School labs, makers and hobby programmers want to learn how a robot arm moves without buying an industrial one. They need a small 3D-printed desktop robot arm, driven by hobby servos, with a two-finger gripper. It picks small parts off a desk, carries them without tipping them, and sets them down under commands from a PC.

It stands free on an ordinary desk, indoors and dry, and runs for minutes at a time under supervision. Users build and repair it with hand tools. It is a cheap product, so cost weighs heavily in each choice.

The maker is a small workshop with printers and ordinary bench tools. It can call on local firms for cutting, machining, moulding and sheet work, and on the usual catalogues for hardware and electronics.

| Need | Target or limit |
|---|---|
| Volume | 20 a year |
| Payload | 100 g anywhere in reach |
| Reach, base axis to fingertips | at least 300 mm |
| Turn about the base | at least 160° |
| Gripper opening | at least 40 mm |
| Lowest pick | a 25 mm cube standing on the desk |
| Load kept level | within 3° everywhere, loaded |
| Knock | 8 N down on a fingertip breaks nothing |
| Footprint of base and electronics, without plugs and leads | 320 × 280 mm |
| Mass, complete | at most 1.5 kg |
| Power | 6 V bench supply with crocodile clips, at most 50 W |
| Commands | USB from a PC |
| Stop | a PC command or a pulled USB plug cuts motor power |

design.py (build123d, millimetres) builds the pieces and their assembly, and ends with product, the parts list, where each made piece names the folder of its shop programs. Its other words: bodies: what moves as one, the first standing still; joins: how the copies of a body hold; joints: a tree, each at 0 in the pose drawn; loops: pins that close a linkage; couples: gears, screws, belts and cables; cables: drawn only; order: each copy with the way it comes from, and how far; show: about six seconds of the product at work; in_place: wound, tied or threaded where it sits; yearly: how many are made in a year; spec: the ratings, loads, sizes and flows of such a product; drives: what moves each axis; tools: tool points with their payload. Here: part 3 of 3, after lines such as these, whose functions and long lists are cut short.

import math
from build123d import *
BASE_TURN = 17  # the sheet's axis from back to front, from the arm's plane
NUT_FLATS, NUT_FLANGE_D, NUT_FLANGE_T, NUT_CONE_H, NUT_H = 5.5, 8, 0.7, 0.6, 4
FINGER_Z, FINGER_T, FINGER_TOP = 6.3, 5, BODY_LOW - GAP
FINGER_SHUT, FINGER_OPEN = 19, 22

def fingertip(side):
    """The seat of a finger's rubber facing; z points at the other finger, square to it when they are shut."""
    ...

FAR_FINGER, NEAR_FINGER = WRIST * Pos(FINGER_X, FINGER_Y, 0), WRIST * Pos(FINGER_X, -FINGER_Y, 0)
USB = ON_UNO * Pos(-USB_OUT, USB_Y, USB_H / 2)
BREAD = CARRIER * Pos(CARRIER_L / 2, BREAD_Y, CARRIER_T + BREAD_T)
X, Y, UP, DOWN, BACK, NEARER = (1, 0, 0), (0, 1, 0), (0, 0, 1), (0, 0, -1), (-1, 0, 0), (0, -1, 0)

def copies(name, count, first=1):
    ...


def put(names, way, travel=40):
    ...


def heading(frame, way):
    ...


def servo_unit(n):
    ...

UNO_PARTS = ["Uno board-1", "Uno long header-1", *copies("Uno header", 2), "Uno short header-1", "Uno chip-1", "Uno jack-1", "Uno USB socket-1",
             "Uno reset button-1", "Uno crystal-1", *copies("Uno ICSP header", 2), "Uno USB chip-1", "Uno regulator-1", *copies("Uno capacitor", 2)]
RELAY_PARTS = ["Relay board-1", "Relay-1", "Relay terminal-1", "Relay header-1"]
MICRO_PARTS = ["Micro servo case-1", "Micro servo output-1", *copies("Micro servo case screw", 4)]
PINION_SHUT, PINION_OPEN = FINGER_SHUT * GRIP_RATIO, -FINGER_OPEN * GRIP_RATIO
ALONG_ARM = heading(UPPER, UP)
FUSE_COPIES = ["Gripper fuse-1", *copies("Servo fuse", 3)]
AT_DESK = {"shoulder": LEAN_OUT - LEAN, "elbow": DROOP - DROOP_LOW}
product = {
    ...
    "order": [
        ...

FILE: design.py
        *[{"put": [f"Flange nut-{n}"], "path": [[0, -NUT_H - 1, 0], [x, 0, 0]]} for n, x in ((1, -40), (2, 40))],
        put(servo_unit(2), Y),
        put("Far servo plate-1", Y),
        put(copies("Far plate screw", 2), Y),
        {"group": "drive rod", "steps": [{"put": ["Drive rod-1"]}, put("Insert-1", Y), put("Insert-6", NEARER), put("Long bush-1", Y)]},
        {"group": "forearm", "steps": [{"put": ["Forearm-1"]}, put("Insert-7", NEARER), put("Long bush-2", Y), put("@drive rod", NEARER), put("Tail screw-1", Y)]},
        put("@forearm", ALONG_ARM),
        {"group": "triangle", "steps": [{"put": ["Rear rod-1"]}, put("Insert-3", Y), put("Short bush-3", NEARER), put("Triangle-1", NEARER), put("Pivot screw-3", NEARER)]},
        put("@triangle", ALONG_ARM, 80),
        put("Elbow tube-1", NEARER, 50),
        put("Elbow screw-1", NEARER, 50),
        put(copies("Short bush", 2), NEARER),  # each pins a rod's lower eye, and stops on its insert
        put(copies("Pivot screw", 2), NEARER),
        put("Wrist bracket-1", Y),
        put("Wrist screw-1", Y),
        {"group": "upper rod", "steps": [{"put": ["Upper rod-1"]}, put(copies("Insert", 2, 4), Y), put(copies("Short bush", 2, 4), NEARER)]},
        put("@upper rod", Y),
        put(copies("Upper rod screw", 2), NEARER),
        {"group": "far finger", "steps": [{"put": ["Far finger-1"]}, put("Finger pad-1", heading(fingertip(1), UP), 10)]},
        {"group": "near finger", "steps": [{"put": ["Near finger-1"]}, put("Finger pad-2", heading(fingertip(-1), UP), 10)]},
        {"group": "jaws", "steps": [{"put": ["Lower plate-1"]}, put(copies("Long bush", 2, 3), UP), put("@far finger", UP), put("@near finger", UP)]},
        {"group": "gripper", "steps": [
            {"put": ["Gripper body-1"]},
            put(copies("Insert", 2, 8), DOWN),
            put(MICRO_PARTS, UP),
            put(copies("Ear screw", 2), UP),
            put("Micro horn-1", DOWN),
            put("Pinion-1", DOWN),
            put("Pinion screw-1", DOWN),
            put("@jaws", DOWN),
            put(copies("Finger screw", 2), DOWN)]},
        put("@gripper", X),
        put(copies("Shelf screw", 2), UP),
        {"group": "controller", "steps": [
            {"put": ["Carrier-1"]},
            put(copies("Board screw", 2), DOWN),
            put(copies("Board spacer", 2), UP),
            put(UNO_PARTS, UP),
            put(copies("Board nut", 2), UP)]},
        put("@controller", UP),
        put(copies("Wood screw", 2, 5), UP),
        put("Breadboard-1", UP),
        put(RELAY_PARTS, UP),
        put([*copies("Servo plug", 4), *copies("Feed header", 2), "Rail capacitor-1"], UP),
        put(FUSE_COPIES, heading(BREAD, NEARER), 10),
        put(["USB plug shell-1", "USB plug grip-1", "USB ferrite-1"], heading(USB, BACK)),
        put("Extension plug-1", BACK),
        {"put": copies("Forearm tie", 3), "in_place": "tied"},
        {"put": ["Rod tie-1"], "in_place": "tied"},
        {"put": ["Rod tie-2"], "in_place": "tied"},
        put(["Clip jaws-1", "Red clip boot-1"], UP),
        put(["Clip jaws-2", "Black clip boot-1"], UP),
    ],
    "show": [
        {"move": {"base": BASE_TURN, **AT_DESK, "grip": PINION_OPEN}, "seconds": 1.4},
        {"move": {"grip": -14}, "seconds": 0.5},
        {"move": {"shoulder": -10, "elbow": 42}, "seconds": 1},
        {"move": {"base": BASE_TURN - 85}, "seconds": 1},
        {"move": AT_DESK, "seconds": 1},
        {"move": {"grip": PINION_OPEN}, "seconds": 0.4},
        {"move": {"shoulder": 0, "elbow": 0}, "seconds": 0.7},
        {"move": {"base": 0, "grip": 0}, "seconds": 0.6},
    ],
    # The grip's work: holding the payload for good at the servo's rated torque, and a moment's squeeze at its peak.
    "spec": {"grams": 1440, "volts": 6, "watts": 50,
             "work": [{"drive": "grip", "by": "motor", "out": "far finger pivot", "travel": FINGER_SHUT + FINGER_OPEN, "newtons": asked, "rated": given}
                      for asked, given in ((140, 50), (260, 150))],
             "loads": [*[{"joint": joint, "newton_metres": 1.0} for joint in ("base", "shoulder", "elbow")], {"joint": "grip", "newton_metres": 0.15},
                       {"on": "Far finger-1", "newtons": 8, "way": DOWN, "at": list((FAR_FINGER * Pos(35, 1, FINGER_Z + FINGER_T)).position)}]},
}
